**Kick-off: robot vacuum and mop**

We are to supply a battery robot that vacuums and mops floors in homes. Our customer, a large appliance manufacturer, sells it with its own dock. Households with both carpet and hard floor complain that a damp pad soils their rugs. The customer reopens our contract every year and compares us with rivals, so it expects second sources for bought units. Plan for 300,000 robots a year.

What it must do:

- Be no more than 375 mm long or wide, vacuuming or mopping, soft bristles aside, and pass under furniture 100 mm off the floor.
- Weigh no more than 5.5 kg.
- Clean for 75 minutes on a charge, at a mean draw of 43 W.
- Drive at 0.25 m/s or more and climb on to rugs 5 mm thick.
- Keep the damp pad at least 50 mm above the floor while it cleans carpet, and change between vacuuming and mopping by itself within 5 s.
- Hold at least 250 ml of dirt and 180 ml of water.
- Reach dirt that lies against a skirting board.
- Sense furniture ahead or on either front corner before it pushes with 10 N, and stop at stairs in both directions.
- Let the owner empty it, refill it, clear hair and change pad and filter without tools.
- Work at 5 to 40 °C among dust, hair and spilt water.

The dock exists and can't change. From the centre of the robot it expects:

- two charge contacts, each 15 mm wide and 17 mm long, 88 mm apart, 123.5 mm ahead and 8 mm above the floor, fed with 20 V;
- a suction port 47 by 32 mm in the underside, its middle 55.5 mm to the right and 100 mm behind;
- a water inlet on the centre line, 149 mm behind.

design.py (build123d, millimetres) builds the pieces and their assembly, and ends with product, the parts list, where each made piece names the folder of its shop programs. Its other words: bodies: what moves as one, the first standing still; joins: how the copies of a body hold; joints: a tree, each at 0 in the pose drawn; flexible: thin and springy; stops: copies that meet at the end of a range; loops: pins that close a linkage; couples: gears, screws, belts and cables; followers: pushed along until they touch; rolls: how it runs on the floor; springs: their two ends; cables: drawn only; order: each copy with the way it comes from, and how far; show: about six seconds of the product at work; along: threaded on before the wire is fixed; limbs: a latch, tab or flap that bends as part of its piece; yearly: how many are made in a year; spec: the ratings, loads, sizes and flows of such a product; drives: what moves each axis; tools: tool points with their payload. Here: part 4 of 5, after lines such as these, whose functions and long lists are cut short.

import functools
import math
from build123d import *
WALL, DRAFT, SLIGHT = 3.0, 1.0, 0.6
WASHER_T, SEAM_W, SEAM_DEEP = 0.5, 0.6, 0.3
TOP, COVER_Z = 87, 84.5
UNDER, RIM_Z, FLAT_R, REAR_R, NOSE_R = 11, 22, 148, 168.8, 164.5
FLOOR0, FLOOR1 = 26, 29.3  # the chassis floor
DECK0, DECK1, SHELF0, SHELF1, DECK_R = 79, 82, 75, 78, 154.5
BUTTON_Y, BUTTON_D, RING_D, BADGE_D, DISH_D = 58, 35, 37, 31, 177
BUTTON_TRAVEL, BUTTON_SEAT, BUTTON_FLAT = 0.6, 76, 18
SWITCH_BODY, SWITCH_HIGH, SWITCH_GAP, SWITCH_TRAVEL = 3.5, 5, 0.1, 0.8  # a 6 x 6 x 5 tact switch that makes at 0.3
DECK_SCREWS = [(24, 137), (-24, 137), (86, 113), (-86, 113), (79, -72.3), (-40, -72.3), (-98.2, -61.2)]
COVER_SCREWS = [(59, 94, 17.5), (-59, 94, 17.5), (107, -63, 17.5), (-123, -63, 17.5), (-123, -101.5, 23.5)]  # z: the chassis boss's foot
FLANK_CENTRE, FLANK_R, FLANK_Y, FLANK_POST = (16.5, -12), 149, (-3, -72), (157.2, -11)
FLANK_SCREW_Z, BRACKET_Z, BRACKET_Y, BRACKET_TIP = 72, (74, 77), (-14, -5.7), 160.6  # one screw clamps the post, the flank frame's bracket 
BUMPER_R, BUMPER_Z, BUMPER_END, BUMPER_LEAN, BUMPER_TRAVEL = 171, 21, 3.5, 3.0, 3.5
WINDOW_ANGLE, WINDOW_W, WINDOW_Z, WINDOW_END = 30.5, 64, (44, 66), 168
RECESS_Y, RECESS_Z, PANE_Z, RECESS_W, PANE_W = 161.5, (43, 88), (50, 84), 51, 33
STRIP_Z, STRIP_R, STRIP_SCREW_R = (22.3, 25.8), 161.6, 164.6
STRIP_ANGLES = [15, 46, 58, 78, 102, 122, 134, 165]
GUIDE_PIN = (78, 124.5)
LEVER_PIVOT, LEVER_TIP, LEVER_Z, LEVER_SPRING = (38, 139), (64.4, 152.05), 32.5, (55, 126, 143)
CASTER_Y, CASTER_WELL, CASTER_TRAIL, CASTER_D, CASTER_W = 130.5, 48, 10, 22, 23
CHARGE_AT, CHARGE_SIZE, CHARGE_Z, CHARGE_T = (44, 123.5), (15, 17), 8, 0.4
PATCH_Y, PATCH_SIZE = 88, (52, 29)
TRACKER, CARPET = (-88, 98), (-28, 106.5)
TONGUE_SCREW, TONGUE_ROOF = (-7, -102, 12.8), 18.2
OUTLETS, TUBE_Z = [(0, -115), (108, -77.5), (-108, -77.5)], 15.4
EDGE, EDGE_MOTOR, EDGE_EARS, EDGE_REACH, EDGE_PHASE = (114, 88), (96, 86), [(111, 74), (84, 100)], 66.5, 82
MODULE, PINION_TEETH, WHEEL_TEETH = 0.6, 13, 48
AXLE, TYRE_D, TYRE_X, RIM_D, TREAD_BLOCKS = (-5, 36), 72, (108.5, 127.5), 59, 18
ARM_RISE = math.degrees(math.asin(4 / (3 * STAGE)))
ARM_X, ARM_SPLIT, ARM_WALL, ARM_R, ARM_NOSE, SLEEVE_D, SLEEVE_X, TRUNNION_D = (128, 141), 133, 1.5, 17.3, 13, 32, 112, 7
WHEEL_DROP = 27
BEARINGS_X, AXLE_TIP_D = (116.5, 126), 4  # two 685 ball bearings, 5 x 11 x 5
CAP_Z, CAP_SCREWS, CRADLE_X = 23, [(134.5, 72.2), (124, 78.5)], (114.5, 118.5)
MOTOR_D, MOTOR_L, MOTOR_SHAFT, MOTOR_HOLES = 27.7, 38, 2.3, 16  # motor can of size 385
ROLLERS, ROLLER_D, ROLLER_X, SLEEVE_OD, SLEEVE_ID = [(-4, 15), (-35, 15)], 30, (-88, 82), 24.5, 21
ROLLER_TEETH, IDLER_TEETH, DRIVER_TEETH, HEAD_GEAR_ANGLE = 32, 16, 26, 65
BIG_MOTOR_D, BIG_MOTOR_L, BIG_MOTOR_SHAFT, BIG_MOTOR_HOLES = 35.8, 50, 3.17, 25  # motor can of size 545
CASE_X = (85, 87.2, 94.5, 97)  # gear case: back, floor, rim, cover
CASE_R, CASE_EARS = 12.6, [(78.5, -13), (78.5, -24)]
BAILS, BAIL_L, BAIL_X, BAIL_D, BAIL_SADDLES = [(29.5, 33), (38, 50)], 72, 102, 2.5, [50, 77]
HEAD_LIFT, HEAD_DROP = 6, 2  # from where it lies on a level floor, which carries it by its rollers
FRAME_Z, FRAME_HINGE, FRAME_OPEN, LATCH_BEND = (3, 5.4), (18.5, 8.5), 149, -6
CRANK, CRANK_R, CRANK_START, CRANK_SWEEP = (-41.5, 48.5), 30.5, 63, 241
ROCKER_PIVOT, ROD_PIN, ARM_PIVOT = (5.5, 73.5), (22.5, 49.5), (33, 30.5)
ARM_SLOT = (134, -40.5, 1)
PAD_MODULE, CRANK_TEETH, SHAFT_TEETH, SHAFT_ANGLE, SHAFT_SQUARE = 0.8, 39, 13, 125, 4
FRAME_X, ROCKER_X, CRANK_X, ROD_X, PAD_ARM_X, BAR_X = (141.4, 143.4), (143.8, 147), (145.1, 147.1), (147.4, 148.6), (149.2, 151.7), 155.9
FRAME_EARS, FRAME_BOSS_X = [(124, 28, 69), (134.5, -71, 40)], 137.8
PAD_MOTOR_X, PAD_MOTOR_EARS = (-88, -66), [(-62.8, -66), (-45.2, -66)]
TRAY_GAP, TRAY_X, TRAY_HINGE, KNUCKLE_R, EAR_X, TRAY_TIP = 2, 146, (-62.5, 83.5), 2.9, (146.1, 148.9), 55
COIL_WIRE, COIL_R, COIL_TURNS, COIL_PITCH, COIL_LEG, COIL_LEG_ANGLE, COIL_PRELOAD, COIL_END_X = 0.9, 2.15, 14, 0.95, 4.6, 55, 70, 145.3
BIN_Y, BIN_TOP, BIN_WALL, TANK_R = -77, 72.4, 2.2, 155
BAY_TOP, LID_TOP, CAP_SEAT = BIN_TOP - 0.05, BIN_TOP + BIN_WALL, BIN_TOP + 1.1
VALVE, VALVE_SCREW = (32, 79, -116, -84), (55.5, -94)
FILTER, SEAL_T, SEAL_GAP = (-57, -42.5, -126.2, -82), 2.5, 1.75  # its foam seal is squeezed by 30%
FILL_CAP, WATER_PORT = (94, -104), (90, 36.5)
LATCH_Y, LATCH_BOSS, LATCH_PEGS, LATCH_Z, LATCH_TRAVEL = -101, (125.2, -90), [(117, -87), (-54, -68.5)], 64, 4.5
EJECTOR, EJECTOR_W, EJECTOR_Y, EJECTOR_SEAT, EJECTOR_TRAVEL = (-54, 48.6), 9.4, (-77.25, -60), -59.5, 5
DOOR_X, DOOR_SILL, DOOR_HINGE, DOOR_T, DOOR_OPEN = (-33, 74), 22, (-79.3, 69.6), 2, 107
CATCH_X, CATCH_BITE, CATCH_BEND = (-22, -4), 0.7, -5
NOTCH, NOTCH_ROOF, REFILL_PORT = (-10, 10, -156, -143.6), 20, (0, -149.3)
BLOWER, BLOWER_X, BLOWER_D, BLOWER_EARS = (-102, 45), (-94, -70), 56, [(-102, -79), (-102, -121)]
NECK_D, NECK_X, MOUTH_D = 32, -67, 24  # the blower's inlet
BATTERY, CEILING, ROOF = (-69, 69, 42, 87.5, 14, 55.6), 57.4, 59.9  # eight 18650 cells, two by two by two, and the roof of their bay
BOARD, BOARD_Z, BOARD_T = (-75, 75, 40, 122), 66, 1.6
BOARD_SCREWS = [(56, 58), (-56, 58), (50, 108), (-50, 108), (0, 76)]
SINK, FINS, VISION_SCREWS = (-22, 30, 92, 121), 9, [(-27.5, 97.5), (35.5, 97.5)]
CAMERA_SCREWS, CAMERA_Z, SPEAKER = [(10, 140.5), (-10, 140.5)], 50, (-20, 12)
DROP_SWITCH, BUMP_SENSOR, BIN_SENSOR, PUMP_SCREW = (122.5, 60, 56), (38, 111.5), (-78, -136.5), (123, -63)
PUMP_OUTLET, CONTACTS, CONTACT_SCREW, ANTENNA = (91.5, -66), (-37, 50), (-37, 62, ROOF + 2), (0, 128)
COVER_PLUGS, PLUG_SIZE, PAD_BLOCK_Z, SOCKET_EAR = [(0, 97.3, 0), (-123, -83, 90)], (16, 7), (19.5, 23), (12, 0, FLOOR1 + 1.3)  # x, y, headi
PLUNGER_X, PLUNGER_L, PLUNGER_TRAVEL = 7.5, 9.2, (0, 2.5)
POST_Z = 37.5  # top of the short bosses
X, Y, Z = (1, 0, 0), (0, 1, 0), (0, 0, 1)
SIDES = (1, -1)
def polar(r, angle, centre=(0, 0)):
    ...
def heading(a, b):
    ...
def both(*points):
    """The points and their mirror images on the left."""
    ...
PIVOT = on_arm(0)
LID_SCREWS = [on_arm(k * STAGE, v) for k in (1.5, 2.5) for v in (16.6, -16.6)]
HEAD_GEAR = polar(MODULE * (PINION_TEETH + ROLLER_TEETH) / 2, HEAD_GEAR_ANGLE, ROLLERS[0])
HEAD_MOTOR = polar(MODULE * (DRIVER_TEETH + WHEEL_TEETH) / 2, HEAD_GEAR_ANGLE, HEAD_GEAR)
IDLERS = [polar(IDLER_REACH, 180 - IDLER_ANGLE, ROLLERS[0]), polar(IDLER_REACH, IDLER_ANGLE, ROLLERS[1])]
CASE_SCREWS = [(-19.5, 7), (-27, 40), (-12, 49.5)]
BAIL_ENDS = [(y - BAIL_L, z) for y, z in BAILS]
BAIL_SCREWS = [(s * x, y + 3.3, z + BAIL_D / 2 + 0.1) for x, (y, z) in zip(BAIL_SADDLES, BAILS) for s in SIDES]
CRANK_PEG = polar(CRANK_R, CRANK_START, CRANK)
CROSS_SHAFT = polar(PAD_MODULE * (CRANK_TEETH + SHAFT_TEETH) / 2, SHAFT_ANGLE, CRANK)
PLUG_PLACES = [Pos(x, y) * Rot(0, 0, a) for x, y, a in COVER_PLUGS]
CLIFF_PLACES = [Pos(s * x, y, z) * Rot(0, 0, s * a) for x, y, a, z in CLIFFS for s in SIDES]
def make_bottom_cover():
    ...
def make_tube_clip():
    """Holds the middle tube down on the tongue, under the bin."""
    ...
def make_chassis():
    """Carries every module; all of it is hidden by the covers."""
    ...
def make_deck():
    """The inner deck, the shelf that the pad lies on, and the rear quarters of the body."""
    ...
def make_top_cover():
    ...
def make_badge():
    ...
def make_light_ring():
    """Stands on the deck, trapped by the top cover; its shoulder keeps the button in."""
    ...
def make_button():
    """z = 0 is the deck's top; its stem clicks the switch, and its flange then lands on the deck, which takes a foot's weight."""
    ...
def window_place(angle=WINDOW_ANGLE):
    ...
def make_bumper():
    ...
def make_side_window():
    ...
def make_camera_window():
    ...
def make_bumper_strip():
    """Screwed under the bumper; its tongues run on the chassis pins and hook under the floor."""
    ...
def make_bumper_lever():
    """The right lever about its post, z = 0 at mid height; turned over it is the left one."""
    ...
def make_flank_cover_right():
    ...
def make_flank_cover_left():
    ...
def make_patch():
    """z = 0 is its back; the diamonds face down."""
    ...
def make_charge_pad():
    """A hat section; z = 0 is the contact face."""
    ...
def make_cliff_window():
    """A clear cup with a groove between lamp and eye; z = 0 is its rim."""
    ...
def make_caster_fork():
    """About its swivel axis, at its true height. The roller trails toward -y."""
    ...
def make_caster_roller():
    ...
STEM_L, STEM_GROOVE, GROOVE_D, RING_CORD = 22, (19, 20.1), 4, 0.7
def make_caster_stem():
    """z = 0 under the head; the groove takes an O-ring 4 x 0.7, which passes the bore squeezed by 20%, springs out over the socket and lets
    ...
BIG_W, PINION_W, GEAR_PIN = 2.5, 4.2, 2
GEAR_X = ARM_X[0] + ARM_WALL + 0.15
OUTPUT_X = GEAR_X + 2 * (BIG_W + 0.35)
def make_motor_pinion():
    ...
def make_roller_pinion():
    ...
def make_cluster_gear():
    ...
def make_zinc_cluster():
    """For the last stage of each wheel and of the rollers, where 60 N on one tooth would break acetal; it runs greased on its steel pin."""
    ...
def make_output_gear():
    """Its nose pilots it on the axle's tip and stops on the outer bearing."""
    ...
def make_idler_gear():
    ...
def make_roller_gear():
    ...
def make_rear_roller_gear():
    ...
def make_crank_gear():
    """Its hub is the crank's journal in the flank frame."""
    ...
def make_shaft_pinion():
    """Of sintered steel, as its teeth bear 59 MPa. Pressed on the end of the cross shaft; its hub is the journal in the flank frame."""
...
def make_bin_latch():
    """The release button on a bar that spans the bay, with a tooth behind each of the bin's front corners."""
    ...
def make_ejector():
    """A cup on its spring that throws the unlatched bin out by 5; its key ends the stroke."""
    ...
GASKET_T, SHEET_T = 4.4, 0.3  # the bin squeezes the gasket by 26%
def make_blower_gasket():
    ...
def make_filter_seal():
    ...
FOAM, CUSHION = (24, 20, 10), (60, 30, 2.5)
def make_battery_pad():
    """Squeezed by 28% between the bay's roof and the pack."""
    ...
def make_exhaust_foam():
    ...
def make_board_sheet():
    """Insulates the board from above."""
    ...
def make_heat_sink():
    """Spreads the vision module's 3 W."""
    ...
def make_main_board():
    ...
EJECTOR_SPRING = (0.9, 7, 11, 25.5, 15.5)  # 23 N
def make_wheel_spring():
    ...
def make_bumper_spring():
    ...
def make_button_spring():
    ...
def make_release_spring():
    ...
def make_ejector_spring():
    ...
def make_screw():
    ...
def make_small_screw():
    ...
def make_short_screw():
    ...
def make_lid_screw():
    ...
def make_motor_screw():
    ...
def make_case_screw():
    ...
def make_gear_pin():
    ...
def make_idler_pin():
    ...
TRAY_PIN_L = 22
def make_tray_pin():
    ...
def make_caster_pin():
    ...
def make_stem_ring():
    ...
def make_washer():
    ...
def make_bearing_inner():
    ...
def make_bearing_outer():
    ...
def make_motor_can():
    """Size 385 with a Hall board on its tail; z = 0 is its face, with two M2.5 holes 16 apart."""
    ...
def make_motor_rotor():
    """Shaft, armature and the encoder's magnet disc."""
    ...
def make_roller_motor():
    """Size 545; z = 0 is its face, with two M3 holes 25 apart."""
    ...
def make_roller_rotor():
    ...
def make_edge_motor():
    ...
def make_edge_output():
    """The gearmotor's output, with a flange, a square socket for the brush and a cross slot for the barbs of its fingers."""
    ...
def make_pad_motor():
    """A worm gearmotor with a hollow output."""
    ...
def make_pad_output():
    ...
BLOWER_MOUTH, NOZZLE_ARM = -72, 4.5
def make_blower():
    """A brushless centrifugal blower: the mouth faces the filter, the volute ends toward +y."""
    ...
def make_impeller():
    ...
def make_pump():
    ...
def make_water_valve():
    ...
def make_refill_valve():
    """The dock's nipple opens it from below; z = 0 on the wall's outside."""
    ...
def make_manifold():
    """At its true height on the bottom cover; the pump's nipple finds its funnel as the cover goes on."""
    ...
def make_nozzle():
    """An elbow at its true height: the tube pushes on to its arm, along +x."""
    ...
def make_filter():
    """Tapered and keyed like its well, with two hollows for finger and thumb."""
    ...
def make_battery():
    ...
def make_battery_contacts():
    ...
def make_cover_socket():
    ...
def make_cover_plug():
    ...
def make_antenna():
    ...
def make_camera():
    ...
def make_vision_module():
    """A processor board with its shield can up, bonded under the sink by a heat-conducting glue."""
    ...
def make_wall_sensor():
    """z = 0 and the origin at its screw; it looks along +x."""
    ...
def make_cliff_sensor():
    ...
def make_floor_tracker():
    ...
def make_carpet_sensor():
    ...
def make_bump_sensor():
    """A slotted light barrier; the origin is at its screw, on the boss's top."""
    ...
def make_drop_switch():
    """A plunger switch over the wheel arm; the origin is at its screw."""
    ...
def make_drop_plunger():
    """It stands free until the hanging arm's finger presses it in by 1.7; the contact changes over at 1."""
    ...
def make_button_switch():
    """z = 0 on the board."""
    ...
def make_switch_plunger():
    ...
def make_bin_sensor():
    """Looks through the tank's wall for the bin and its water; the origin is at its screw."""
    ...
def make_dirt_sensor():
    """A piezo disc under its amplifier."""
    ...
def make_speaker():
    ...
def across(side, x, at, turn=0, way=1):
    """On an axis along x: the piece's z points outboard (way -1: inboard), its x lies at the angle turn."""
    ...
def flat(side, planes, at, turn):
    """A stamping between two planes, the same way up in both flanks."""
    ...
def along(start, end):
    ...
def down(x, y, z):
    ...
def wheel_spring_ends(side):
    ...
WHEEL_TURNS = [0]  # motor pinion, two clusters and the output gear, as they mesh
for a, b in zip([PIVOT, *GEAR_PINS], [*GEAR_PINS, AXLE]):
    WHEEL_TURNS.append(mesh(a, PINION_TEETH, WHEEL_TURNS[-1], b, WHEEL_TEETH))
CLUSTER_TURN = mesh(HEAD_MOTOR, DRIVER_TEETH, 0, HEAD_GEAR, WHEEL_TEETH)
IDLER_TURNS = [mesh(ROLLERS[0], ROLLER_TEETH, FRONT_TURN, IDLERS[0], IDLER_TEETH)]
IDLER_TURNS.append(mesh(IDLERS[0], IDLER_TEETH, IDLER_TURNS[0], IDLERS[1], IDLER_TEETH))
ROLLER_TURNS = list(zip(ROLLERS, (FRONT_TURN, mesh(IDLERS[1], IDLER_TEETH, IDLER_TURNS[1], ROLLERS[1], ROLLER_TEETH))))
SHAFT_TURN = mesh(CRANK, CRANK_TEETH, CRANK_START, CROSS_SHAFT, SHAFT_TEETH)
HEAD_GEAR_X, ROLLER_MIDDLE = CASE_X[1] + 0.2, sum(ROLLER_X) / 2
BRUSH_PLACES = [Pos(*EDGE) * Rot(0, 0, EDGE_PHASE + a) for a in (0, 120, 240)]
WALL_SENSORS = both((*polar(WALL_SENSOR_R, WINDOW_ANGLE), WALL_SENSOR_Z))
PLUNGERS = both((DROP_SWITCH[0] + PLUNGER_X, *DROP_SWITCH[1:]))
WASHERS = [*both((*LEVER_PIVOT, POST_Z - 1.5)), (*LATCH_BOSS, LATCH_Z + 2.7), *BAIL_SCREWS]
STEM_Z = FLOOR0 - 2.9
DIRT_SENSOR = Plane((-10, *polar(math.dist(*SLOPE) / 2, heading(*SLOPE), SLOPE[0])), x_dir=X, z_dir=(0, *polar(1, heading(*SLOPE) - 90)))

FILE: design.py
# Screws by the step that they belong to: (x, y, z) under the head
SCREWS = {
    "gear case": [Pos(*p, 39.5 + WALL) for p in CASE_EARS],
    "edge motor": [down(*p, FLOOR0 - 2.5) for p in EDGE_EARS],
    "bails": [Pos(x, y, z + WASHER_T) for x, y, z in BAIL_SCREWS],
    "units": [Pos(*p, BLOWER[1] + 2.5) for p in BLOWER_EARS] + [Pos(*p, POST_Z + 2.5) for p in (PUMP_SCREW, BIN_SENSOR, (TRACKER[0] + 10, TRACKER[1] + 10), *both(BUMP_SENSOR), *VISION_SCREWS)]
    + [Pos(*p, CAMERA_Z + 2.5) for p in CAMERA_SCREWS] + [Pos(x, y, z + 2.5) for x, y, z in WALL_SENSORS + both(DROP_SWITCH)]
    + [Pos(*p, POST_Z - 1) for p in both(LEVER_PIVOT)],
    "pad drive": [Pos(x, y, z + WALL) for x, y, z in both(*FRAME_EARS)] + [Pos(*p, CROSS_SHAFT[1] - 9.5) for p in PAD_MOTOR_EARS],
    "rockers": [across(s, FRAME_BOSS_X - 0.1 - WASHER_T, ROCKER_PIVOT, way=-1) for s in SIDES],
    "wheel caps": [down(*p, CAP_Z) for p in both(*CAP_SCREWS)],
    "board": [Pos(*p, BOARD_Z + BOARD_T) for p in BOARD_SCREWS],
    "deck": [Pos(*p, DECK1) for p in DECK_SCREWS],
    "bottom cover": [down(x, y, z - WALL) for x, y, z in COVER_SCREWS],
}
SMALL_SCREWS = {
    "gear cover": [across(1, CASE_X[3], p) for p in CASE_SCREWS],
    "strip": [down(*polar(STRIP_SCREW_R, a), STRIP_Z[0] + 1.9) for a in STRIP_ANGLES],
    "valve": [down(*VALVE_SCREW, VALVE_SEAT - 2)],
    "sockets": [place * Pos(*SOCKET_EAR) for place in PLUG_PLACES],
    "units": [Pos(*CONTACT_SCREW) * Pos(0, 0, 2)],
    "latch": [Pos(*LATCH_BOSS, LATCH_Z + 2.7 + WASHER_T)],
}
LONG_SCREWS = {
    "arm lids": [across(s, LID_SEAT, p) for s in SIDES for p in LID_SCREWS],
    "flanks": [down(*p, FLANK_SCREW_Z) for p in both(FLANK_POST)],
}

if __name__ == "__main__":
    assembly = Compound(children=[
        make_chassis(),  # Chassis-1
        make_bottom_cover(),  # Bottom cover-1
        make_deck(),  # Deck-1
        make_top_cover(),  # Top cover-1
        Pos(0, 0, TOP - 1.2) * make_badge(),  # Badge-1
        Pos(0, BUTTON_Y, DECK1) * make_light_ring(),  # Light ring-1
        Pos(0, BUTTON_Y, DECK1) * make_button(),  # Button-1
        Pos(0, BUTTON_Y, BUTTON_SEAT) * make_button_spring(),  # Button spring-1
        make_flank_cover_right(),  # Flank cover right-1
        make_flank_cover_left(),  # Flank cover left-1
        make_bumper(),  # Bumper-1
        make_bumper_strip(),  # Bumper strip-1
        *[window_place(a) * make_side_window() for a in (WINDOW_ANGLE, 180 - WINDOW_ANGLE)],  # Side window
        Plane((0, RECESS_Y, sum(PANE_Z) / 2), x_dir=(-1, 0, 0), z_dir=Y).location * make_camera_window(),  # Camera window-1
        *[Pos(s * LEVER_PIVOT[0], LEVER_PIVOT[1], LEVER_Z) * Rot(0, 90 - 90 * s, 0) * make_bumper_lever() for s in SIDES],  # Bumper lever
        *[Pos(s * LEVER_SPRING[0], LEVER_SPRING[1], LEVER_Z) * Rot(-90, 0, 0) * make_bumper_spring() for s in SIDES],  # Bumper spring
        *[Pos(*p) * make_washer() for p in WASHERS],  # Washer
        Pos(0, PATCH_Y, UNDER + 0.8) * make_patch(),  # Patch-1
        *[Pos(*p, CHARGE_Z) * make_charge_pad() for p in both(CHARGE_AT)],  # Charge pad
        *[place * make_cliff_window() for place in CLIFF_PLACES],  # Cliff window
        *[place * make_cliff_sensor() for place in CLIFF_PLACES],  # Cliff sensor
        Pos(0, CASTER_Y) * make_caster_fork(),  # Caster fork-1
        Pos(0, CASTER_Y, STEM_Z) * make_caster_stem(),  # Caster stem-1
        Pos(0, CASTER_Y, STEM_Z + sum(STEM_GROOVE) / 2) * make_stem_ring(),  # Stem ring-1
        across(1, -14, (CASTER_Y - CASTER_TRAIL, CASTER_D / 2)) * make_caster_pin(),  # Caster pin-1
        across(1, 0, (CASTER_Y - CASTER_TRAIL, CASTER_D / 2)) * make_caster_roller(),  # Caster roller-1
        make_wheel_arm_right(),  # Wheel arm right-1
        make_wheel_arm_left(),  # Wheel arm left-1
        make_arm_lid_right(),  # Arm lid right-1
        make_arm_lid_left(),  # Arm lid left-1
        *[place * make_lid_screw() for group in LONG_SCREWS.values() for place in group],  # Lid screw
        *[across(s, ARM_X[0], PIVOT, 90 - ARM_RISE) * make_motor_can() for s in SIDES],  # Motor can
        *[across(s, ARM_X[0], PIVOT) * make_motor_rotor() for s in SIDES],  # Motor rotor
        *[across(s, ARM_X[0] + ARM_WALL, p) * make_motor_screw() for s in SIDES for p in MOTOR_SCREWS],  # Motor screw
        across(1, CASE_X[0], HEAD_MOTOR, HEAD_GEAR_ANGLE + 90) * make_roller_motor(),  # Roller motor-1
        across(1, CASE_X[0], HEAD_MOTOR) * make_roller_rotor(),  # Roller rotor-1
        *[across(1, CASE_X[1], p) * make_case_screw() for p in HEAD_MOTOR_SCREWS],  # Case screw
        *[across(s, GEAR_X, PIVOT) * make_motor_pinion() for s in SIDES],  # Motor pinion
        across(1, HEAD_GEAR_X + 3, HEAD_MOTOR) * make_roller_pinion(),  # Roller pinion-1
        *[across(s, GEAR_X, GEAR_PINS[0], WHEEL_TURNS[1]) * make_cluster_gear() for s in SIDES],  # Cluster gear
        *[across(s, GEAR_X + BIG_W + 0.35, GEAR_PINS[1], WHEEL_TURNS[2]) * make_zinc_cluster() for s in SIDES],  # Zinc cluster
        across(1, HEAD_GEAR_X + BIG_W + PINION_W, HEAD_GEAR, CLUSTER_TURN, -1) * make_zinc_cluster(),  # Zinc cluster-3
        *[across(s, ARM_X[0] + 0.5, p) * make_gear_pin() for s in SIDES for p in GEAR_PINS],  # Gear pin
        *[across(1, CASE_X[0] + 0.8, p) * make_idler_pin() for p in (HEAD_GEAR, *IDLERS)],  # Idler pin
        *[across(s, OUTPUT_X, AXLE, WHEEL_TURNS[3]) * make_output_gear() for s in SIDES],  # Output gear
        *[across(s, x, AXLE) * make_bearing_outer() for s in SIDES for x in BEARINGS_X],  # Bearing outer
        *[across(s, x, AXLE) * make_bearing_inner() for s in SIDES for x in BEARINGS_X],  # Bearing inner
        *[across(s, TYRE_X[0] + 1.6, AXLE) * make_axle() for s in SIDES],  # Axle
        *[across(s, TYRE_X[0], AXLE) * make_wheel_hub() for s in SIDES],  # Wheel hub
        *[across(s, TYRE_X[0], AXLE) * make_tyre() for s in SIDES],  # Tyre
        *[along(*wheel_spring_ends(s)) * make_wheel_spring() for s in SIDES],  # Wheel spring
        make_wheel_cap_right(),  # Wheel cap right-1
        make_wheel_cap_left(),  # Wheel cap left-1
        make_head_shell(),  # Head shell-1
        make_gear_case(),  # Gear case-1
        make_gear_cover(),  # Gear cover-1
        make_duct(),  # Duct-1
        make_roller_frame(),  # Roller frame-1
        make_frame_latch(),  # Frame latch-1
        *[Pos(0, *p) * make_bail() for p in BAILS],  # Bail
        *[across(1, HEAD_GEAR_X, p, turn) * make_idler_gear() for p, turn in zip(IDLERS, IDLER_TURNS)],  # Idler gear
        across(1, HEAD_GEAR_X, *ROLLER_TURNS[0]) * make_roller_gear(),  # Roller gear-1
        across(1, HEAD_GEAR_X, *ROLLER_TURNS[1]) * make_rear_roller_gear(),  # Rear roller gear-1
        across(1, ROLLER_MIDDLE, ROLLERS[0]) * make_front_sleeve(),  # Front sleeve-1
        across(1, ROLLER_MIDDLE, ROLLERS[1]) * make_rear_sleeve(),  # Rear sleeve-1
        *[across(1, ROLLER_MIDDLE, p) * make_roller_core() for p in ROLLERS],  # Roller core
        *[across(1, ROLLER_X[1] - 5.8, p, way=-1) * make_roller_axle() for p in ROLLERS],  # Roller axle
        across(1, ROLLER_X[1], *ROLLER_TURNS[0], -1) * make_drive_cap(),  # Drive cap-1
        across(1, ROLLER_X[1], *ROLLER_TURNS[1], -1) * make_rear_drive_cap(),  # Rear drive cap-1
        *[across(1, ROLLER_X[0], p) * make_idle_cap() for p in ROLLERS],  # Idle cap
        *[across(1, BUSH_X[0], p) * make_roller_bush() for p in ROLLERS],  # Roller bush
        make_edge_motor(),  # Edge motor-1
        BRUSH_PLACES[0] * make_edge_output(),  # Edge output-1
        BRUSH_PLACES[0] * make_brush_hub(),  # Brush hub-1
        *[place * make_brush_arm() for place in BRUSH_PLACES],  # Brush arm
        *[place * make_tuft() for place in BRUSH_PLACES],  # Tuft
        make_pad_motor(),  # Pad motor-1
        across(1, PAD_MOTOR_X[0], CROSS_SHAFT, SHAFT_TURN) * make_pad_output(),  # Pad output-1
        across(1, 0, CROSS_SHAFT, SHAFT_TURN) * make_cross_shaft(),  # Cross shaft-1
        *[across(s, FRAME_X[0] - 7.3, CROSS_SHAFT, SHAFT_TURN) * make_shaft_pinion() for s in SIDES],  # Shaft pinion
        make_flank_frame_right(),  # Flank frame right-1
        make_flank_frame_left(),  # Flank frame left-1
        make_rocker_right(),  # Rocker right-1
        make_rocker_left(),  # Rocker left-1
        *[across(s, FRAME_X[0] - 7.3, CRANK, CRANK_START) * make_crank_gear() for s in SIDES],  # Crank gear
        *[across(s, CRANK_X[0], CRANK, CRANK_START) * make_crank() for s in SIDES],  # Crank
        *[flat(s, ROD_X, CRANK_PEG, heading(CRANK_PEG, ROD_PIN)) * make_con_rod() for s in SIDES],  # Con rod
        *[across(s, ROD_X[1] + 0.05, CRANK_PEG) * make_cam_roller() for s in SIDES],  # Cam roller
        make_pad_arm_right(),  # Pad arm right-1
        make_pad_arm_left(),  # Pad arm left-1
        *[across(s, HUB_X[1] + 0.1, ARM_PIVOT) * make_long_pin() for s in SIDES],  # Long pin
        *[across(s, ROD_X[1] + 0.1, ROD_PIN) * make_short_pin() for s in SIDES],  # Short pin
        *[across(s, FRAME_BOSS_X - 0.1, ROCKER_PIVOT, way=-1) * make_washer() for s in SIDES],  # Washer
        *[across(s, BAR_X - 2.6 - TRAY_PIN_L, TRAY_HINGE) * make_tray_pin() for s in SIDES],  # Tray pin
        make_tray_spring_right(),  # Tray spring right-1
        make_tray_spring_left(),  # Tray spring left-1
        make_tray(),  # Tray-1
        make_pad_backing(),  # Pad backing-1
        make_pad_cloth(),  # Pad cloth-1
        make_bin(),  # Bin-1
        make_bin_lid(),  # Bin lid-1
        make_bin_door(),  # Bin door-1
        Pos(*REFILL_PORT, NOTCH_ROOF) * make_refill_valve(),  # Refill valve-1
        make_ejector(),  # Ejector-1
        Pos(EJECTOR[0], EJECTOR_SEAT, EJECTOR[1]) * Rot(90, 0, 0) * make_ejector_spring(),  # Ejector spring-1
        Pos(*FILL_CAP, CAP_SEAT) * make_fill_cap(),  # Fill cap-1
        Pos(WATER_PORT[0], BIN_Y - 0.3, WATER_PORT[1]) * Rot(90, 0, 0) * make_water_valve(),  # Water valve-1
        make_emptying_valve(),  # Emptying valve-1
        make_filter(),  # Filter-1
        Pos(FILTER[0], 0, LID_TOP) * Rot(0, -0.52, 0) * across(1, -SEAL_T, (0, 0)) * make_filter_seal(),  # Filter seal-1
        make_bin_latch(),  # Bin latch-1
        across(1, LATCH_SPRING[0], (LATCH_Y, LATCH_SPRING[2])) * make_release_spring(),  # Release spring-1
        make_blower(),  # Blower-1
        across(1, BLOWER_X[0] + 2, BLOWER) * make_impeller(),  # Impeller-1
        across(1, NECK_X, BLOWER) * make_blower_gasket(),  # Blower gasket-1
        Pos(sum(BLOWER_X) / 2, BLOWER_MOUTH, FLOOR1 + 11) * Rot(-90, 0, 0) * make_exhaust_foam(),  # Exhaust foam-1
        make_pump(),  # Pump-1
        *[Pos(*p) * Rot(0, 0, heading(p, (0, 0))) * make_nozzle() for p in OUTLETS],  # Nozzle
        Pos(*PUMP_OUTLET) * make_manifold(),  # Manifold-1
        make_tube_clip(),  # Tube clip-1
        *[place * make_cover_socket() for place in PLUG_PLACES],  # Cover socket
        *[place * make_cover_plug() for place in PLUG_PLACES],  # Cover plug
        down(*TONGUE_SCREW) * make_short_screw(),  # Short screw-1
        Pos(*ANTENNA, DECK0) * make_antenna(),  # Antenna-1
        make_battery(),  # Battery-1
        make_battery_contacts(),  # Battery contacts-1
        Pos(10, sum(BATTERY[2:4]) / 2, CEILING - CUSHION[2]) * make_battery_pad(),  # Battery pad-1
        Pos(0, 0, BOARD_Z) * make_main_board(),  # Main board-1
        Pos(0, BUTTON_Y, BOARD_Z + BOARD_T) * make_button_switch(),  # Button switch-1
        Pos(0, BUTTON_Y, BOARD_Z + BOARD_T) * make_switch_plunger(),  # Switch plunger-1
        Pos(0, 0, DECK0 - SHEET_T) * make_board_sheet(),  # Board sheet-1
        make_camera(),  # Camera-1
        make_vision_module(),  # Vision module-1
        make_heat_sink(),  # Heat sink-1
        *[Pos(*p) * Rot(0, 0, heading((0, 0), p)) * make_wall_sensor() for p in WALL_SENSORS],  # Wall sensor
        Pos(*TRACKER) * make_floor_tracker(),  # Floor tracker-1
        Pos(*CARPET) * make_carpet_sensor(),  # Carpet sensor-1
        *[Pos(*p, POST_Z) * make_bump_sensor() for p in both(BUMP_SENSOR)],  # Bump sensor
        *[Pos(*p) * Rot(0, 0, 0 if p[0] > 0 else 180) * make_drop_switch() for p in both(DROP_SWITCH)],  # Drop switch
        *[Pos(*p) * make_drop_plunger() for p in PLUNGERS],  # Drop plunger
        Pos(*BIN_SENSOR, POST_Z) * make_bin_sensor(),  # Bin sensor-1
        DIRT_SENSOR.location * make_dirt_sensor(),  # Dirt sensor-1
        Pos(*SPEAKER, DECK0) * make_speaker(),  # Speaker-1
        *[place * make_screw() for group in SCREWS.values() for place in group],  # Screw
        *[place * make_small_screw() for group in SMALL_SCREWS.values() for place in group],  # Small screw
    ])


# ---- The product
BLACK, MATT, GLOSS, LIME = "#232325 plastic", "#2c2c2e plastic", "#121214 plastic", "#7ed321 plastic"
SMOKED, GEAR, ACETAL, NYLON = "#2a2a2c clear", "#ece8dc plastic", "acetal (POM)", "PA6-GF30"
MADE = {
    "Chassis": ("PBT-GF30", BLACK), "Bottom cover": ("PC-ABS", "#37373a plastic"), "Deck": ("PC-ABS", BLACK), "Top cover": ("PC", MATT),
    "Badge": ("PC", GLOSS), "Light ring": ("PC", "clear"), "Button": ("PC", BLACK), "Flank cover right": ("PC-ABS", MATT), "Flank cover left": ("PC-ABS", MATT),
    "Bumper": ("PC-ABS", BLACK), "Bumper strip": ("PC-ABS", BLACK), "Side window": ("PC", GLOSS), "Camera window": ("PC", SMOKED), "Bumper lever": (ACETAL, GEAR),
    "Patch": ("rubber EPDM", "black rubber"), "Charge pad": ("brass C260", "nickel"), "Cliff window": ("PC", "clear"),

    "Caster fork": (NYLON, GLOSS), "Caster roller": (ACETAL, BLACK), "Caster stem": ("cold-heading steel C10C", "zinc steel"),
    "Wheel arm right": (NYLON, GLOSS), "Wheel arm left": (NYLON, GLOSS), "Arm lid right": (NYLON, GLOSS), "Arm lid left": (NYLON, GLOSS),
    "Motor pinion": ("PA6", GEAR), "Roller pinion": ("PA6", GEAR), "Cluster gear": (ACETAL, GEAR), "Zinc cluster": ("zinc", "zinc"), "Output gear": (NYLON, GEAR), "Idler gear": (ACETAL, GEAR), "Roller gear": ("PA6", GEAR), "Rear roller gear": ("PA6", GEAR),
    "Axle": ("cold-heading steel C10C", "zinc steel"), "Wheel hub": (NYLON, BLACK), "Tyre": ("TPU", "#2a2828 rubber"), "Wheel cap right": ("zinc", "zinc"), "Wheel cap left": ("zinc", "zinc"),
    "Head shell": ("PC-ABS", BLACK), "Gear case": ("zinc", "black paint"), "Gear cover": ("zinc", "black paint"), "Duct": ("TPE", "black rubber"),
    "Roller frame": ("PC-ABS", "#3c3a40 plastic"), "Frame latch": ("PC", LIME), "Bail": ("stainless steel 304", "stainless steel"),
    "Front sleeve": ("rubber NBR", "#3f7a52 rubber"), "Rear sleeve": ("rubber NBR", "#a6d62e rubber"), "Roller core": ("TPE", "#55585a rubber"),
    "Roller axle": ("stainless steel 304", "stainless steel"), "Drive cap": ("ABS", LIME), "Rear drive cap": ("ABS", LIME), "Idle cap": ("ABS", LIME), "Roller bush": (ACETAL, BLACK),
    "Brush hub": ("ABS", LIME), "Brush arm": ("TPU", "black rubber"),
    "Cross shaft": ("steel C45", "blackened steel"), "Shaft pinion": ("sintered steel", "steel"), "Crank gear": (NYLON, GEAR), "Crank": ("zinc", "zinc"),
    "Flank frame right": ("zinc", "black paint"), "Flank frame left": ("zinc", "black paint"), "Rocker right": ("zinc", "zinc"), "Rocker left": ("zinc", "zinc"),
    "Con rod": ("stainless steel 304", "blackened steel"), "Cam roller": (ACETAL, BLACK), **{f"Tray spring {side}": ("stainless spring steel 301", "stainless steel") for side in ("right", "left")},
    **{name: ("stainless steel 420", "stainless steel") for name in ("Long pin", "Short pin")},  # hardened, so that they don't gall in the links
    "Pad arm right": ("zinc", "#2c2c2e paint"), "Pad arm left": ("zinc", "#2c2c2e paint"), "Tray": ("PC", SMOKED), "Pad backing": ("PP", "#4a4a4c plastic"), "Pad cloth": ("fabric", "#77777a fabric"),
    "Bin": ("PC", "#403a3b plastic"), "Bin lid": ("PC", "#4d4647 clear"), "Bin door": ("PC", "#8f8a90 plastic"), "Ejector": (ACETAL, BLACK), "Tube clip": ("PC-ABS", BLACK), "Fill cap": ("silicone", "#6db4e0 rubber"), "Filter seal": ("foam", "black foam"),
    "Emptying valve": ("TPE", "#7ed321 rubber"), "Bin latch": (ACETAL, "#66778c plastic"), "Blower gasket": ("foam", "black foam"), "Exhaust foam": ("foam", "black foam"),
    "Battery pad": ("foam", "black foam"), "Heat sink": ("aluminium A380", "aluminium"), "Main board": ("FR4", "green"), "Board sheet": ("PET", BLACK), **{f"{n} spring": ("stainless steel 304", "stainless steel") for n in ("Wheel", "Bumper", "Button", "Release", "Ejector")},
}
MOTOR = "brushed DC motor size 385, 12 V 8 W, 4000 rpm at 10 mN m, with Hall encoder"
BIG_MOTOR = "brushed DC motor size 545, 12 V 20 W, 5400 rpm at 22 mN m"
EDGE_UNIT, PAD_UNIT = "geared DC motor 12 V 1.5 W, 40:1, 250 rpm", "worm geared DC motor 12 V 4 W, 200:1, 35 rpm, with Hall encoder"
BLOWER_UNIT, SWITCH_UNIT = "centrifugal blower with brushless motor, 12 V 28 W, 16000 rpm, with driver for up to 17 V", "plunger microswitch 30 V 0.1 A"
TACT_UNIT = "long-travel tact switch 6 x 6 x 5, 32 V 50 mA"


def unit(name, grams, finish=BLACK, material="ABS", **more):
    return {"bought": name, "grams": grams, "finish": finish, "material": material, **more}


def tapped(d, pitch, apart, depth):
    return [{"male": False, "d": d, "pitch": pitch, "from": [s * apart / 2, 0, 0], "to": [s * apart / 2, 0, -depth]} for s in SIDES]


BOUGHT = {
    "Screw": {"bought": "TAPPING 2.9x9.5", "finish": "blackened steel"}, "Small screw": {"bought": "TAPPING 2.2x6.5"}, "Lid screw": {"bought": "TAPPING 2.2x9.5"}, "Short screw": {"bought": "TAPPING 2.2x4.5"},
    "Motor screw": {"bought": "ISO7045 M2.5x5"}, "Case screw": {"bought": "ISO7045 M3x6"}, "Gear pin": {"bought": "ISO2338 2x12"}, "Idler pin": {"bought": "ISO2338 2x10"}, "Washer": {"bought": "ISO7089 M3"},
    "Tray pin": unit("grooved pin ISO 8745 2.5 x 22", 0.8, "steel", "steel"), "Caster pin": unit("grooved pin ISO 8740 2.5 x 28", 1.1, "steel", "steel"),
    "Stem ring": {"bought": "ORING 4x0.7"}, "Bearing inner": {"bought": "BEARING 685"}, "Bearing outer": {"bought": "BEARING 685"},
    "Motor can": unit(MOTOR, 62, "zinc steel", "steel", threads=tapped(2.5, 0.45, MOTOR_HOLES, 4.5)), "Motor rotor": unit(MOTOR, 28, "steel", "steel"),
    "Roller motor": unit(BIG_MOTOR, 118, "zinc steel", "steel", threads=tapped(3, 0.5, BIG_MOTOR_HOLES, 4.8)), "Roller rotor": unit(BIG_MOTOR, 62, "steel", "steel"),
    "Edge motor": unit(EDGE_UNIT, 68, "zinc steel", "steel"), "Edge output": unit(EDGE_UNIT, 5, "#8c8c88 plastic", ACETAL),
    "Pad motor": unit(PAD_UNIT, 150, "zinc steel", "steel"), "Pad output": unit(PAD_UNIT, 12, "brass", "brass"),
    "Blower": unit(BLOWER_UNIT, 150, "#d8dae6 plastic"), "Impeller": unit(BLOWER_UNIT, 40),
    "Pump": unit("diaphragm pump 12 V 1 W with check valve", 15), "Filter": unit("pleated filter cartridge", 22, "#2e2e32 plastic"),
    "Battery": unit("Li-ion battery pack 14.4 V 5200 mAh, 8 cells 18650, with protection, fuse and thermistor", 500, "#9bc53d plastic"),
    "Camera": unit("camera module with lamp, 5 V 1 W", 14, GLOSS), "Vision module": unit("vision processor module with WLAN and Bluetooth radio, 5 V 3 W", 14, "steel", "steel"), "Wall sensor": unit("infrared wall sensor 3.3 V", 6),
    "Cliff sensor": unit("infrared cliff sensor board 3.3 V", 0.4), "Floor tracker": unit("optical floor tracker 3.3 V", 6), "Carpet sensor": unit("ultrasonic carpet sensor 10 mm, 3.3 V", 2),
    "Bump sensor": unit("slotted light barrier 3.3 V", 1.5), "Drop switch": unit(SWITCH_UNIT, 1.8), "Drop plunger": unit(SWITCH_UNIT, 0.2), "Speaker": unit("speaker 28 mm 8 ohm 1 W", 7),
    "Button switch": unit(TACT_UNIT, 0.3), "Switch plunger": unit(TACT_UNIT, 0.05), "Antenna": unit("film antenna 2.4 and 5 GHz with coaxial lead", 1),
    "Cover socket": unit("spring-pin connector, 12 ways, 2 A a pin", 2), "Cover plug": unit("contact pad block, 12 ways, 2 A a pad", 1),
    "Manifold": unit("3-way water manifold with a self-sealing socket for a 4 mm nipple", 0.8, "#9a9a9a rubber", "TPU"),
    "Refill valve": unit("self-closing cross-slit valve for an 8 mm hole", 0.4, "#2a2828 rubber", "silicone"),
    "Bin sensor": unit("infrared bin and water level sensor 3.3 V, I2C", 2), "Dirt sensor": unit("piezo dirt sensor with amplifier 3.3 V, I2C", 2, "brass", "brass"),
    "Battery contacts": unit("battery contact block, 3 spring blades, 8 A", 3), "Nozzle": unit("tube elbow 1.5 mm", 0.1, "#d8dae6 plastic"),
    "Water valve": unit("self-closing cross-slit valve for an 8 mm hole and a 4 mm nipple", 0.4, "#9a9a9a rubber", "silicone"),
    "Tuft": unit("nylon bristle tuft, kinked 5 degrees", 0.3, "#161616 plastic", "PA6", flexible=True),
}


def copies(name, *numbers):
    return [f"{name}-{n}" for n in numbers]


def screws(step, table=SCREWS, name="Screw"):
    first = sum(len(table[k]) for k in list(table)[: list(table).index(step)])
    return copies(name, *range(first + 1, first + len(table[step]) + 1))


def small_screws(step):
    return screws(step, SMALL_SCREWS, "Small screw")


def hinge(name, on, at, axis=X, **more):
    return {"name": name, "type": "hinge", "on": on, "moves": name, "at": list(at), "axis": list(axis), **more}


def slider(name, at, axis, travel, **more):
    return {"name": name, "type": "slide", "on": "body", "moves": name, "at": list(at), "axis": list(axis), "range": travel, **more}


def geared(follows, drive, ratio, follower, driver):
    return {"follows": follows, "drive": drive, "ratio": ratio, "between": [follower, driver]}


def put(names, way=None, travel=40, **more):
    return {"put": [names] if isinstance(names, str) else names, **({"from": list(way), "travel": travel} if way else {}), **more}


UP, BELOW, BEHIND, RIGHT, LEFT = Z, (0, 0, -1), (0, -1, 0), X, (-1, 0, 0)
STEP, BIN_OUT = WHEEL_TEETH / PINION_TEETH, 150
BAIL_SWING, BAIL_SAG = (round(math.degrees(math.asin(h / BAIL_L)), 1) for h in (HEAD_LIFT, HEAD_DROP))
BUMPER_SWING = math.floor(100 * math.degrees(BUMPER_TRAVEL / 2 / GUIDE_PIN[0])) / 100

bodies = {
    "body": ["Chassis-1"],
    "bumper": ["Bumper-1", "Bumper strip-1", "Camera window-1", *copies("Side window", 1, 2), *small_screws("strip")],
    "button": ["Button-1"], "switch": ["Switch plunger-1"], "release": ["Bin latch-1"], "ejector": ["Ejector-1"], "bin door": ["Bin door-1"],
    "bin": ["Bin-1", "Bin lid-1", "Fill cap-1", "Water valve-1", "Refill valve-1", "Emptying valve-1", "Filter-1", "Filter seal-1", *small_screws("valve")],
    "caster swivel": ["Caster fork-1", "Caster stem-1", "Stem ring-1", "Caster pin-1"], "caster": ["Caster roller-1"],
    "head float": ["Bail-1"], "upper bail": ["Bail-2"],
    "head": ["Head shell-1", "Gear case-1", "Gear cover-1", "Duct-1", "Dirt sensor-1", "Roller motor-1", *copies("Case screw", 1, 2), *copies("Idler pin", 1, 2, 3), *copies("Roller bush", 1, 2), *screws("gear case"), *small_screws("gear cover")],
    "roller frame": ["Roller frame-1", "Frame latch-1"], "roller rotor": ["Roller rotor-1", "Roller pinion-1"], "roller cluster": ["Zinc cluster-3"], "first idler": ["Idler gear-1"], "second idler": ["Idler gear-2"],
    "front roller": ["Front sleeve-1", "Drive cap-1", "Roller gear-1", "Roller core-1", "Roller axle-1", "Idle cap-1"],
    "rear roller": ["Rear sleeve-1", "Rear drive cap-1", "Rear roller gear-1", "Roller core-2", "Roller axle-2", "Idle cap-2"],
    "edge brush": ["Edge output-1", "Brush hub-1", *copies("Brush arm", 1, 2, 3), *copies("Tuft", 1, 2, 3)],
    "impeller": ["Impeller-1"],
    "cross shaft": ["Cross shaft-1", "Pad output-1", *copies("Shaft pinion", 1, 2)],
    "tray": ["Tray-1", "Pad backing-1", "Pad cloth-1"],
}
joins = [
    ["Top cover-1", "Deck-1", "snap"], ["Badge-1", "Top cover-1", "glue"], ["Speaker-1", "Deck-1", "glue"], ["Board sheet-1", "Deck-1", "glue"], ["Camera window-1", "Bumper-1", "glue"],
    ["Patch-1", "Bottom cover-1", "glue"], ["Carpet sensor-1", "Bottom cover-1", "glue"], ["Blower gasket-1", "Blower-1", "glue"], ["Exhaust foam-1", "Blower-1", "glue"],
    *([f"Cliff window-{k}", "Bottom cover-1", "glue"] for k in range(1, 7)),
    ["Caster stem-1", "Caster fork-1", "press"], ["Caster pin-1", "Caster fork-1", "press"],
    ["Duct-1", "Head shell-1", "glue"], ["Dirt sensor-1", "Head shell-1", "glue"], ["Frame latch-1", "Roller frame-1", "glue"], ["Roller pinion-1", "Roller rotor-1", "press"],
    *([f"Motor pinion-{k}", f"Motor rotor-{k}", "press"] for k in (1, 2)),
    *([f"Tuft-{k}", f"Brush arm-{k}", "glue"] for k in (1, 2, 3)),
    *([f"Brush arm-{k}", "Brush hub-1", "glue"] for k in (1, 2, 3)), ["Brush hub-1", "Edge output-1", "snap"],
    ["Bin lid-1", "Bin-1", "weld"], ["Filter-1", "Bin-1", "rests"], ["Filter seal-1", "Filter-1", "glue"],
    ["Fill cap-1", "Bin lid-1", "press"], ["Water valve-1", "Bin-1", "press"], ["Refill valve-1", "Bin-1", "press"],  # rubber plugs, pushed in by a thumb
    ["Button switch-1", "Main board-1", "solder"], ["Vision module-1", "Heat sink-1", "glue"], ["Battery pad-1", "Chassis-1", "glue"], *([f"Nozzle-{k}", "Bottom cover-1", "glue"] for k in (1, 2, 3)),
    *([name, "Bottom cover-1", "glue"] for name in ("Manifold-1", *copies("Cover plug", 1, 2))), ["Antenna-1", "Deck-1", "glue"],
    ["Pad backing-1", "Tray-1", "snap"], ["Pad cloth-1", "Pad backing-1", "sew"],
]
joints = [
    {"name": "bumper", "type": "turn-slide", "on": "body", "moves": "bumper", "at": [0, GUIDE_PIN[1], STRIP_Z[1]], "axis": Y, "about": Z,
     "range": {"slide": [-BUMPER_TRAVEL, 0], "turn": [-BUMPER_SWING, BUMPER_SWING]}, "after": {"bumper.slide": -BUMPER_TRAVEL / 2}},
    slider("button", (0, BUTTON_Y, DECK1), Z, [-BUTTON_TRAVEL, 0]),
    slider("switch", (0, BUTTON_Y, BOARD_Z + BOARD_T), Z, [-SWITCH_TRAVEL, 0]),
    slider("release", (*LATCH_BOSS, LATCH_Z), X, [-LATCH_TRAVEL, 0]),
    slider("bin", (20, -110, 40), Y, [-BIN_OUT, 0], comes_out=True, after={"release": -LATCH_TRAVEL}, holds_by=["Bin latch-1", "Bin lid-1"]),
    slider("ejector", (EJECTOR[0], EJECTOR_Y[1], EJECTOR[1]), Y, [-EJECTOR_TRAVEL, EJECTOR_SEAT - EJECTOR_Y[1]]),
    hinge("bin door", "bin", (20, *DOOR_HINGE), range=[0, DOOR_OPEN], after={"release": -LATCH_TRAVEL, "bin": -BIN_OUT, "door catch": CATCH_BEND}, holds_by=["Bin door-1", "Bin-1"]),
    hinge("caster swivel", "body", (0, CASTER_Y, 35), Z), hinge("caster", "caster swivel", (0, CASTER_Y - CASTER_TRAIL, CASTER_D / 2)),
    hinge("head float", "body", (0, *BAILS[0]), range=[-BAIL_SWING, BAIL_SAG], lifted=True), hinge("head", "head float", (0, *BAIL_ENDS[0])), hinge("upper bail", "body", (0, *BAILS[1])),
    hinge("front roller", "head", (0, *ROLLERS[0])), hinge("rear roller", "head", (0, *ROLLERS[1])), hinge("roller cluster", "head", (91, *HEAD_GEAR)),
    hinge("roller rotor", "head", (CASE_X[0], *HEAD_MOTOR)), hinge("first idler", "head", (89, *IDLERS[0])), hinge("second idler", "head", (89, *IDLERS[1])),
    hinge("roller frame", "head", (0, *FRAME_HINGE), range=[0, FRAME_OPEN], after={"frame latch": LATCH_BEND}, holds_by=["Frame latch-1", "Head shell-1"], lifted=True),
    hinge("edge brush", "body", (*EDGE, 18), Z), hinge("impeller", "body", (BLOWER_X[0], *BLOWER)), hinge("cross shaft", "body", (0, *CROSS_SHAFT)),
]
loops = [{"between": ["upper bail", "head"], "at": [0, *BAIL_ENDS[1]], "axis": X}]
couples = [
    geared("roller cluster", "front roller", -ROLLER_TEETH / PINION_TEETH, "Zinc cluster-3", "Roller gear-1"), geared("roller rotor", "roller cluster", -WHEEL_TEETH / DRIVER_TEETH, "Roller pinion-1", "Zinc cluster-3"),
    geared("first idler", "front roller", -ROLLER_TEETH / IDLER_TEETH, "Idler gear-1", "Roller gear-1"), geared("second idler", "first idler", -1, "Idler gear-2", "Idler gear-1"),
    geared("rear roller", "second idler", -IDLER_TEETH / ROLLER_TEETH, "Rear roller gear-1", "Idler gear-2"),
    geared("cross shaft", "pad", -CRANK_TEETH / SHAFT_TEETH, "Shaft pinion-1", "Crank gear-1"), geared("left crank", "cross shaft", -SHAFT_TEETH / CRANK_TEETH, "Crank gear-2", "Shaft pinion-2"),
]
stops = [
    *({"joint": "bumper.slide", "at": at, "between": ["Bumper strip-1", "Chassis-1"]} for at in (0, -BUMPER_TRAVEL)),
    {"joint": "button", "at": 0, "between": ["Button-1", "Light ring-1"]}, {"joint": "button", "at": -BUTTON_TRAVEL, "between": ["Button-1", "Deck-1"]},
    *({"joint": "switch", "at": at, "between": ["Switch plunger-1", "Button switch-1"]} for at in (0, -SWITCH_TRAVEL)),
    *({"joint": "release", "at": at, "between": ["Bin latch-1", "Chassis-1"]} for at in (0, -LATCH_TRAVEL)),
    {"joint": "roller frame", "at": 0, "between": ["Roller frame-1", "Head shell-1"]}, {"joint": "roller frame", "at": FRAME_OPEN, "between": ["Roller frame-1", "Bottom cover-1"]},
    {"joint": "bin", "at": 0, "between": ["Bin-1", "Chassis-1"]},
    *({"joint": "ejector", "at": at, "between": ["Ejector-1", "Chassis-1"]} for at in (-EJECTOR_TRAVEL, EJECTOR_SEAT - EJECTOR_Y[1])),
    {"joint": "bin door", "at": 0, "between": ["Bin door-1", "Bin-1"]}, {"joint": "bin door", "at": DOOR_OPEN, "between": ["Bin door-1", "Bin lid-1"]},
    {"joint": "head float", "at": BAIL_SAG, "between": ["Bail-1", "Chassis-1"]}, {"joint": "head float", "at": -BAIL_SWING, "between": ["Head shell-1", "Deck-1"]},
]
springs = [
    {"copy": "Button spring-1", "from": ["body", [0, BUTTON_Y, BUTTON_SEAT]], "to": ["button", [0, BUTTON_Y, TOP - 2.1]]},
    {"copy": "Ejector spring-1", "from": ["body", [EJECTOR[0], EJECTOR_SEAT, EJECTOR[1]]], "to": ["ejector", [EJECTOR[0], EJECTOR_SEAT - EJECTOR_SPRING[4], EJECTOR[1]]]},
    {"copy": "Release spring-1", "from": ["body", [LATCH_SPRING[0], LATCH_Y, LATCH_SPRING[2]]], "to": ["release", [LATCH_SPRING[1], LATCH_Y, LATCH_SPRING[2]]]},
]
drives = [
    {"joint": "front roller", "by": ["Roller motor-1", "Roller rotor-1"], "rated": 0.08, "peak": 0.2, "speed": 7200},
    {"joint": "edge brush", "by": ["Edge motor-1", "Edge output-1"], "rated": 0.03, "peak": 0.08, "speed": 1500},
    {"joint": "impeller", "by": ["Blower-1", "Impeller-1"], "rated": 0.012, "peak": 0.02, "speed": 96000},
    {"joint": "pad", "by": ["Pad motor-1", "Pad output-1"], "rated": 0.8, "peak": 1.2, "speed": 70, "brake": True},
]
followers = [{"joint": "switch", "between": ["Switch plunger-1", "Button-1"], "toward": 1}, {"joint": "ejector", "between": ["Ejector-1", "Bin-1"], "toward": -1}]
groups = []

for k, (s, side) in enumerate(zip(SIDES, ("right", "left")), 1):
    out, inboard, arm, lid, wheel = (s, 0, 0), (-s, 0, 0), f"Wheel arm {side}-1", f"Arm lid {side}-1", f"{side} wheel"
    first, second = f"Cluster gear-{k}", f"Zinc cluster-{k}"
    pins, motor_screws, lid_screws = copies("Gear pin", 2 * k - 1, 2 * k), copies("Motor screw", 2 * k - 1, 2 * k), copies("Lid screw", *range(4 * k - 3, 4 * k + 1))
    can, rotor, pinion, gear, axle, hub, tyre = (f"{n}-{k}" for n in ("Motor can", "Motor rotor", "Motor pinion", "Output gear", "Axle", "Wheel hub", "Tyre"))
    outers, inners = (copies(f"Bearing {ring_name}", 2 * k - 1, 2 * k) for ring_name in ("outer", "inner"))
    bodies |= {f"{side} suspension": [arm, lid, can, *outers, *pins, *motor_screws, *lid_screws], wheel: [hub, tyre, axle, *inners, gear], f"{side} rotor": [rotor, pinion], f"{side} first gear": [first], f"{side} second gear": [second], f"{side} lever": [f"Bumper lever-{k}"]}
    joins += [*([race, arm, "press"] for race in outers), *([axle, seated, "press"] for seated in (hub, gear, *inners)), [tyre, hub, "press"]]  # the tyre is stretched on
    joints += [hinge(f"{side} suspension", "body", (s * ARM_X[0], *PIVOT), range=[0, WHEEL_DROP], lifted=True), hinge(wheel, f"{side} suspension", (s * 125, *AXLE))]
    joints += [hinge(f"{side} {name}", f"{side} suspension", (s * ARM_SPLIT, *p)) for name, p in (("second gear", GEAR_PINS[1]), ("first gear", GEAR_PINS[0]), ("rotor", PIVOT))]
    couples += [geared(f"{side} second gear", wheel, -STEP, second, gear), geared(f"{side} first gear", f"{side} second gear", -STEP, first, second), geared(f"{side} rotor", f"{side} first gear", -STEP, pinion, first)]
    stops += [{"joint": f"{side} suspension", "at": 0, "between": [arm, "Chassis-1"]}, {"joint": f"{side} suspension", "at": WHEEL_DROP, "between": [lid, f"Flank frame {side}-1"]}]
    horn, anchor = wheel_spring_ends(s)
    springs += [{"copy": f"Wheel spring-{k}", "from": [f"{side} suspension", horn], "to": ["body", anchor]}]
    drives += [{"joint": wheel, "by": [can, rotor], "rated": 0.4, "peak": 0.85, "speed": 480}]
    groups += [{"group": f"{side} tyre", "steps": [put(hub), put(tyre, inboard), put(axle, inboard, 50)]}, {"group": f"{side} wheel module", "steps": [
        put(arm), put([outers[0], inners[0]], inboard), put(f"@{side} tyre", inboard, 50), put([outers[1], inners[1]], out),  # an anvil backs the first bearing through the second one's empty seat
        put([can, rotor], inboard, 70), put(motor_screws, out), put(pinion, out), put(pins, out), put(first, out), put(second, out), put(gear, out), put(lid, out), put(lid_screws, out)]}]

    switch, plunger = f"Drop switch-{k}", f"Drop plunger-{k}"
    bodies |= {f"{side} plunger": [plunger]}
    joints += [slider(f"{side} plunger", PLUNGERS[k - 1], Z, list(PLUNGER_TRAVEL))]
    stops += [{"joint": f"{side} plunger", "at": at, "between": [plunger, switch]} for at in PLUNGER_TRAVEL]
    followers += [{"joint": f"{side} plunger", "between": [plunger, arm], "toward": -1}]

    x, y0, y1 = LEVER_SPRING
    joints += [hinge(f"{side} lever", "body", (s * LEVER_PIVOT[0], LEVER_PIVOT[1], LEVER_Z), (0, 0, s), range=[-11, 1])]
    followers += [{"joint": f"{side} lever", "between": [f"Bumper lever-{k}", "Bumper-1"], "toward": 1}]
    springs += [{"copy": f"Bumper spring-{k}", "from": ["body", [s * x, y0, LEVER_Z]], "to": [f"{side} lever", [s * x, y1, LEVER_Z]]}]
    joins += [[f"Side window-{k}", "Bumper-1", "glue"]]

    crank, swing, rod, lift, runner = "pad" if s > 0 else "left crank", *(f"{side} {n}" for n in ("rocker", "rod", "pad arm", "cam roller"))
    frame, rocker, pad_arm, coil_spring = (f"{n} {side}-1" for n in ("Flank frame", "Rocker", "Pad arm", "Tray spring"))
    arm_pin, rod_pin, tray_pin, washer, screw = f"Long pin-{k}", f"Short pin-{k}", f"Tray pin-{k}", f"Washer-{len(WASHERS) + k}", screws("rockers")[k - 1]
    bodies |= {crank: [f"Crank-{k}", f"Crank gear-{k}"], swing: [rocker, arm_pin, rod_pin, washer, screw], rod: [f"Con rod-{k}"], runner: [f"Cam roller-{k}"], lift: [pad_arm, tray_pin]}
    joins += [[f"Crank gear-{k}", f"Crank-{k}", "press"], [f"Shaft pinion-{k}", "Cross shaft-1", "press"], [arm_pin, rocker, "press"], [rod_pin, rocker, "press"], [tray_pin, pad_arm, "press"]]
    joints += [hinge(crank, "body", (s * FRAME_X[0], *CRANK), **({"range": [0, CRANK_SWEEP]} if s > 0 else {})), hinge(rod, crank, (s * ROD_X[0], *CRANK_PEG)), hinge(runner, crank, (s * PAD_ARM_X[0], *CRANK_PEG))]
    joints += [hinge(swing, "body", (s * FRAME_X[0], *ROCKER_PIVOT)), hinge(lift, swing, (s * PAD_ARM_X[0], *ARM_PIVOT))]
    loops += [{"between": [rod, swing], "at": [s * ROD_X[0], *ROD_PIN], "axis": X}]
    loops += [{"between": [lift, runner], "type": "slot", "at": [s * PAD_ARM_X[0], *CRANK_PEG], "axis": X, "along": [0, *polar(1, ARM_SLOT[0])]}]
    springs += [{"copy": coil_spring, "from": [lift, [s * COIL_X[1], *on_leg(COIL_LEG)]], "to": ["tray", [s * COIL_X[0], *at_hinge(COIL_LEG, COIL_R)]]}]
    if s > 0:  # the springs hold the tray against its stop in the air; from 128 degrees of the crank on, the floor tips it up from there
        joints += [hinge("tray", lift, (EAR_X[1], *TRAY_HINGE), range=[-TRAY_TIP, 0])]
        stops += [{"joint": "tray", "at": at, "between": ["Tray-1", met]} for at, met in ((0, pad_arm), (-TRAY_TIP, "Top cover-1"))]
    else:
        loops += [{"between": [lift, "tray"], "at": [-EAR_X[1], *TRAY_HINGE], "axis": X}]
    groups += [{"group": f"{side} flank drive", "steps": [
        put(frame), put(rocker, out), put(washer, inboard), put(screw, inboard), put(f"Crank-{k}", out), put(f"Crank gear-{k}", inboard),
        put(f"Con rod-{k}", out), put([rod_pin, f"Cam roller-{k}"], out), put(pad_arm, out), put(arm_pin, out),
        put(f"Wheel spring-{k}", inboard)]}]  # hooked on its anchor here, and drawn over the horn once the frame is screwed down

for k, which, drive in ((1, "Front", "Drive cap-1"), (2, "Rear", "Rear drive cap-1")):
    core, axle, idle, rubber = f"Roller core-{k}", f"Roller axle-{k}", f"Idle cap-{k}", f"{which} sleeve-1"
    joins += [[core, axle, "press"], [drive, axle, "glue"], [idle, axle, "glue"], [rubber, drive, "glue"], [rubber, idle, "glue"]]
    groups += [{"group": f"roller {k}", "steps": [put(axle), put(core, RIGHT, 180), put(rubber, RIGHT, 190), put(drive, RIGHT), put(idle, LEFT), put(f"Roller bush-{k}", LEFT)]}]

order = groups + [
    {"group": "caster", "steps": [put("Caster fork-1"), put("Caster stem-1", BELOW, 60), put("Stem ring-1", UP, 10), put("Caster roller-1", BELOW), put("Caster pin-1", RIGHT)]},
    {"group": "cleaning head", "steps": [
        put("Head shell-1"), put("@roller 1", BELOW), put("@roller 2", BELOW), put("Roller frame-1", path=[[3, 0, 0], [0, 0, -30]], turn={"at": [0, *FRAME_HINGE], "axis": X, "angle": 60}), put("Gear case-1", RIGHT), put(screws("gear case"), UP),
        put(["Roller motor-1", "Roller rotor-1"], path=[[-11, 0, 0], [0, 30, 40]]), put(copies("Case screw", 1, 2), RIGHT), put(copies("Idler pin", 1, 2, 3), RIGHT), put(["Roller gear-1", "Rear roller gear-1"], RIGHT),
        put("Idler gear-1", RIGHT), put("Idler gear-2", RIGHT), put("Zinc cluster-3", RIGHT), put("Roller pinion-1", RIGHT), put("Gear cover-1", RIGHT), put(small_screws("gear cover"), RIGHT),
        put("Duct-1", BEHIND), put("Dirt sensor-1", DIRT_SENSOR.z_dir), put("Bail-1", Y, 110), put("Bail-2", Y, 110)]},
    {"group": "blower", "steps": [put(["Blower-1", "Impeller-1"]), put("Blower gasket-1", RIGHT), put("Exhaust foam-1", Y)]},
    {"group": "pad drive", "steps": [put(["Pad motor-1", "Pad output-1"]), put("Cross shaft-1", RIGHT, 250), put("Shaft pinion-1", RIGHT), put("Shaft pinion-2", LEFT), put("@right flank drive", RIGHT), put("@left flank drive", LEFT)]},
    {"group": "board", "steps": [put("Main board-1"), put(["Button switch-1", "Switch plunger-1"], UP)]},
    {"group": "deck", "steps": [put("Deck-1"), put(["Speaker-1", "Board sheet-1", "Antenna-1"], BELOW)]},
    {"group": "bumper", "steps": [put("Bumper-1"), put("Camera window-1", Y), put("Side window-1", (*polar(1, WINDOW_ANGLE), 0)), put("Side window-2", (*polar(1, 180 - WINDOW_ANGLE), 0))]},
    *({"group": f"cliff {k}", "steps": [put(f"Cliff window-{k}"), put(f"Cliff sensor-{k}", UP)]} for k in range(1, 7)),
    {"group": "bottom", "steps": [put("Bottom cover-1"), put("Patch-1", BELOW), put(copies("Charge pad", 1, 2), UP), put("Carpet sensor-1", BELOW), put([*copies("Nozzle", 1, 2, 3), *copies("Cover plug", 1, 2), "Manifold-1"], UP),
                                  put("Tube clip-1", UP), put("Short screw-1", BELOW), *(put(f"@cliff {k}", BELOW) for k in range(1, 7))]},
    *({"group": f"brush arm {k}", "steps": [put(f"Brush arm-{k}"), put(f"Tuft-{k}", (*polar(1, EDGE_PHASE + 120 * (k - 1)), 0))]} for k in (1, 2, 3)),
    {"group": "brush", "steps": [put("Brush hub-1"), *(put(f"@brush arm {k}", UP) for k in (1, 2, 3))]},
    {"group": "filter", "steps": [put("Filter-1"), put("Filter seal-1", LEFT)]}, {"group": "vision", "steps": [put("Heat sink-1"), put("Vision module-1", BELOW)]},
    {"group": "bin", "steps": [put("Bin-1"), put("Water valve-1", Y), put(["Emptying valve-1", "Refill valve-1"], BELOW), put(small_screws("valve"), BELOW), put("Bin door-1", UP, 60), put("Bin lid-1", UP), put("Fill cap-1", UP), put("@filter", UP, 80)]},
    {"group": "ejector", "steps": [put("Ejector-1"), put("Ejector spring-1", Y)]},
    {"group": "pad", "steps": [put("Pad backing-1"), put("Pad cloth-1", BELOW)]},
    {"group": "tray", "steps": [put("Tray-1"), put(["Tray spring right-1", "Tray spring left-1"], BELOW), put("@pad", BELOW)]},
    put("Chassis-1"), put("@caster", BELOW, 60),
    put("@right wheel module", BELOW, 90), put("@left wheel module", BELOW, 90), put(["Wheel cap right-1", "Wheel cap left-1"], BELOW), put(screws("wheel caps"), BELOW),
    put(["Edge motor-1", "Edge output-1"], BELOW, 70), put(screws("edge motor"), BELOW),
    put(copies("Cover socket", 1, 2), UP, 70), put(small_screws("sockets"), UP, 70), put("@ejector", UP), put("@cleaning head", UP, 100), put(copies("Washer", 4, 5, 6, 7), UP, 70), put(screws("bails"), UP, 70),
    put("@blower", UP, 90), put("@vision", UP, 80), *(put([f"Drop switch-{k}", f"Drop plunger-{k}"], UP) for k in (1, 2)),
    put(["Pump-1", "Camera-1", "Battery contacts-1", "Floor tracker-1", "Bin sensor-1", *copies("Wall sensor", 1, 2), *copies("Bump sensor", 1, 2)], UP, 80),
    *(put(f"Bumper lever-{k}", UP, 80, turn={"at": [s * LEVER_PIVOT[0], LEVER_PIVOT[1], 0], "axis": [0, 0, s], "angle": -16}) for k, s in enumerate(SIDES, 1)), put([*copies("Bumper spring", 1, 2), *copies("Washer", 1, 2)], UP, 70), put(screws("units") + small_screws("units"), UP, 70),
    put("@pad drive", UP, 90), put(screws("pad drive"), UP, 60),
    put("Bin latch-1", UP, 60), put("Release spring-1", UP), put("Washer-3", UP), put(small_screws("latch"), UP), put("@board", UP), put(screws("board"), UP),
    put("@deck", UP, 80, aside={"Bin latch-1": [-LATCH_TRAVEL, 0, 0]}), put(screws("deck"), UP), put("Button spring-1", UP), put("Button-1", UP), put("Light ring-1", UP), put("Top cover-1", UP), put("Badge-1", UP),
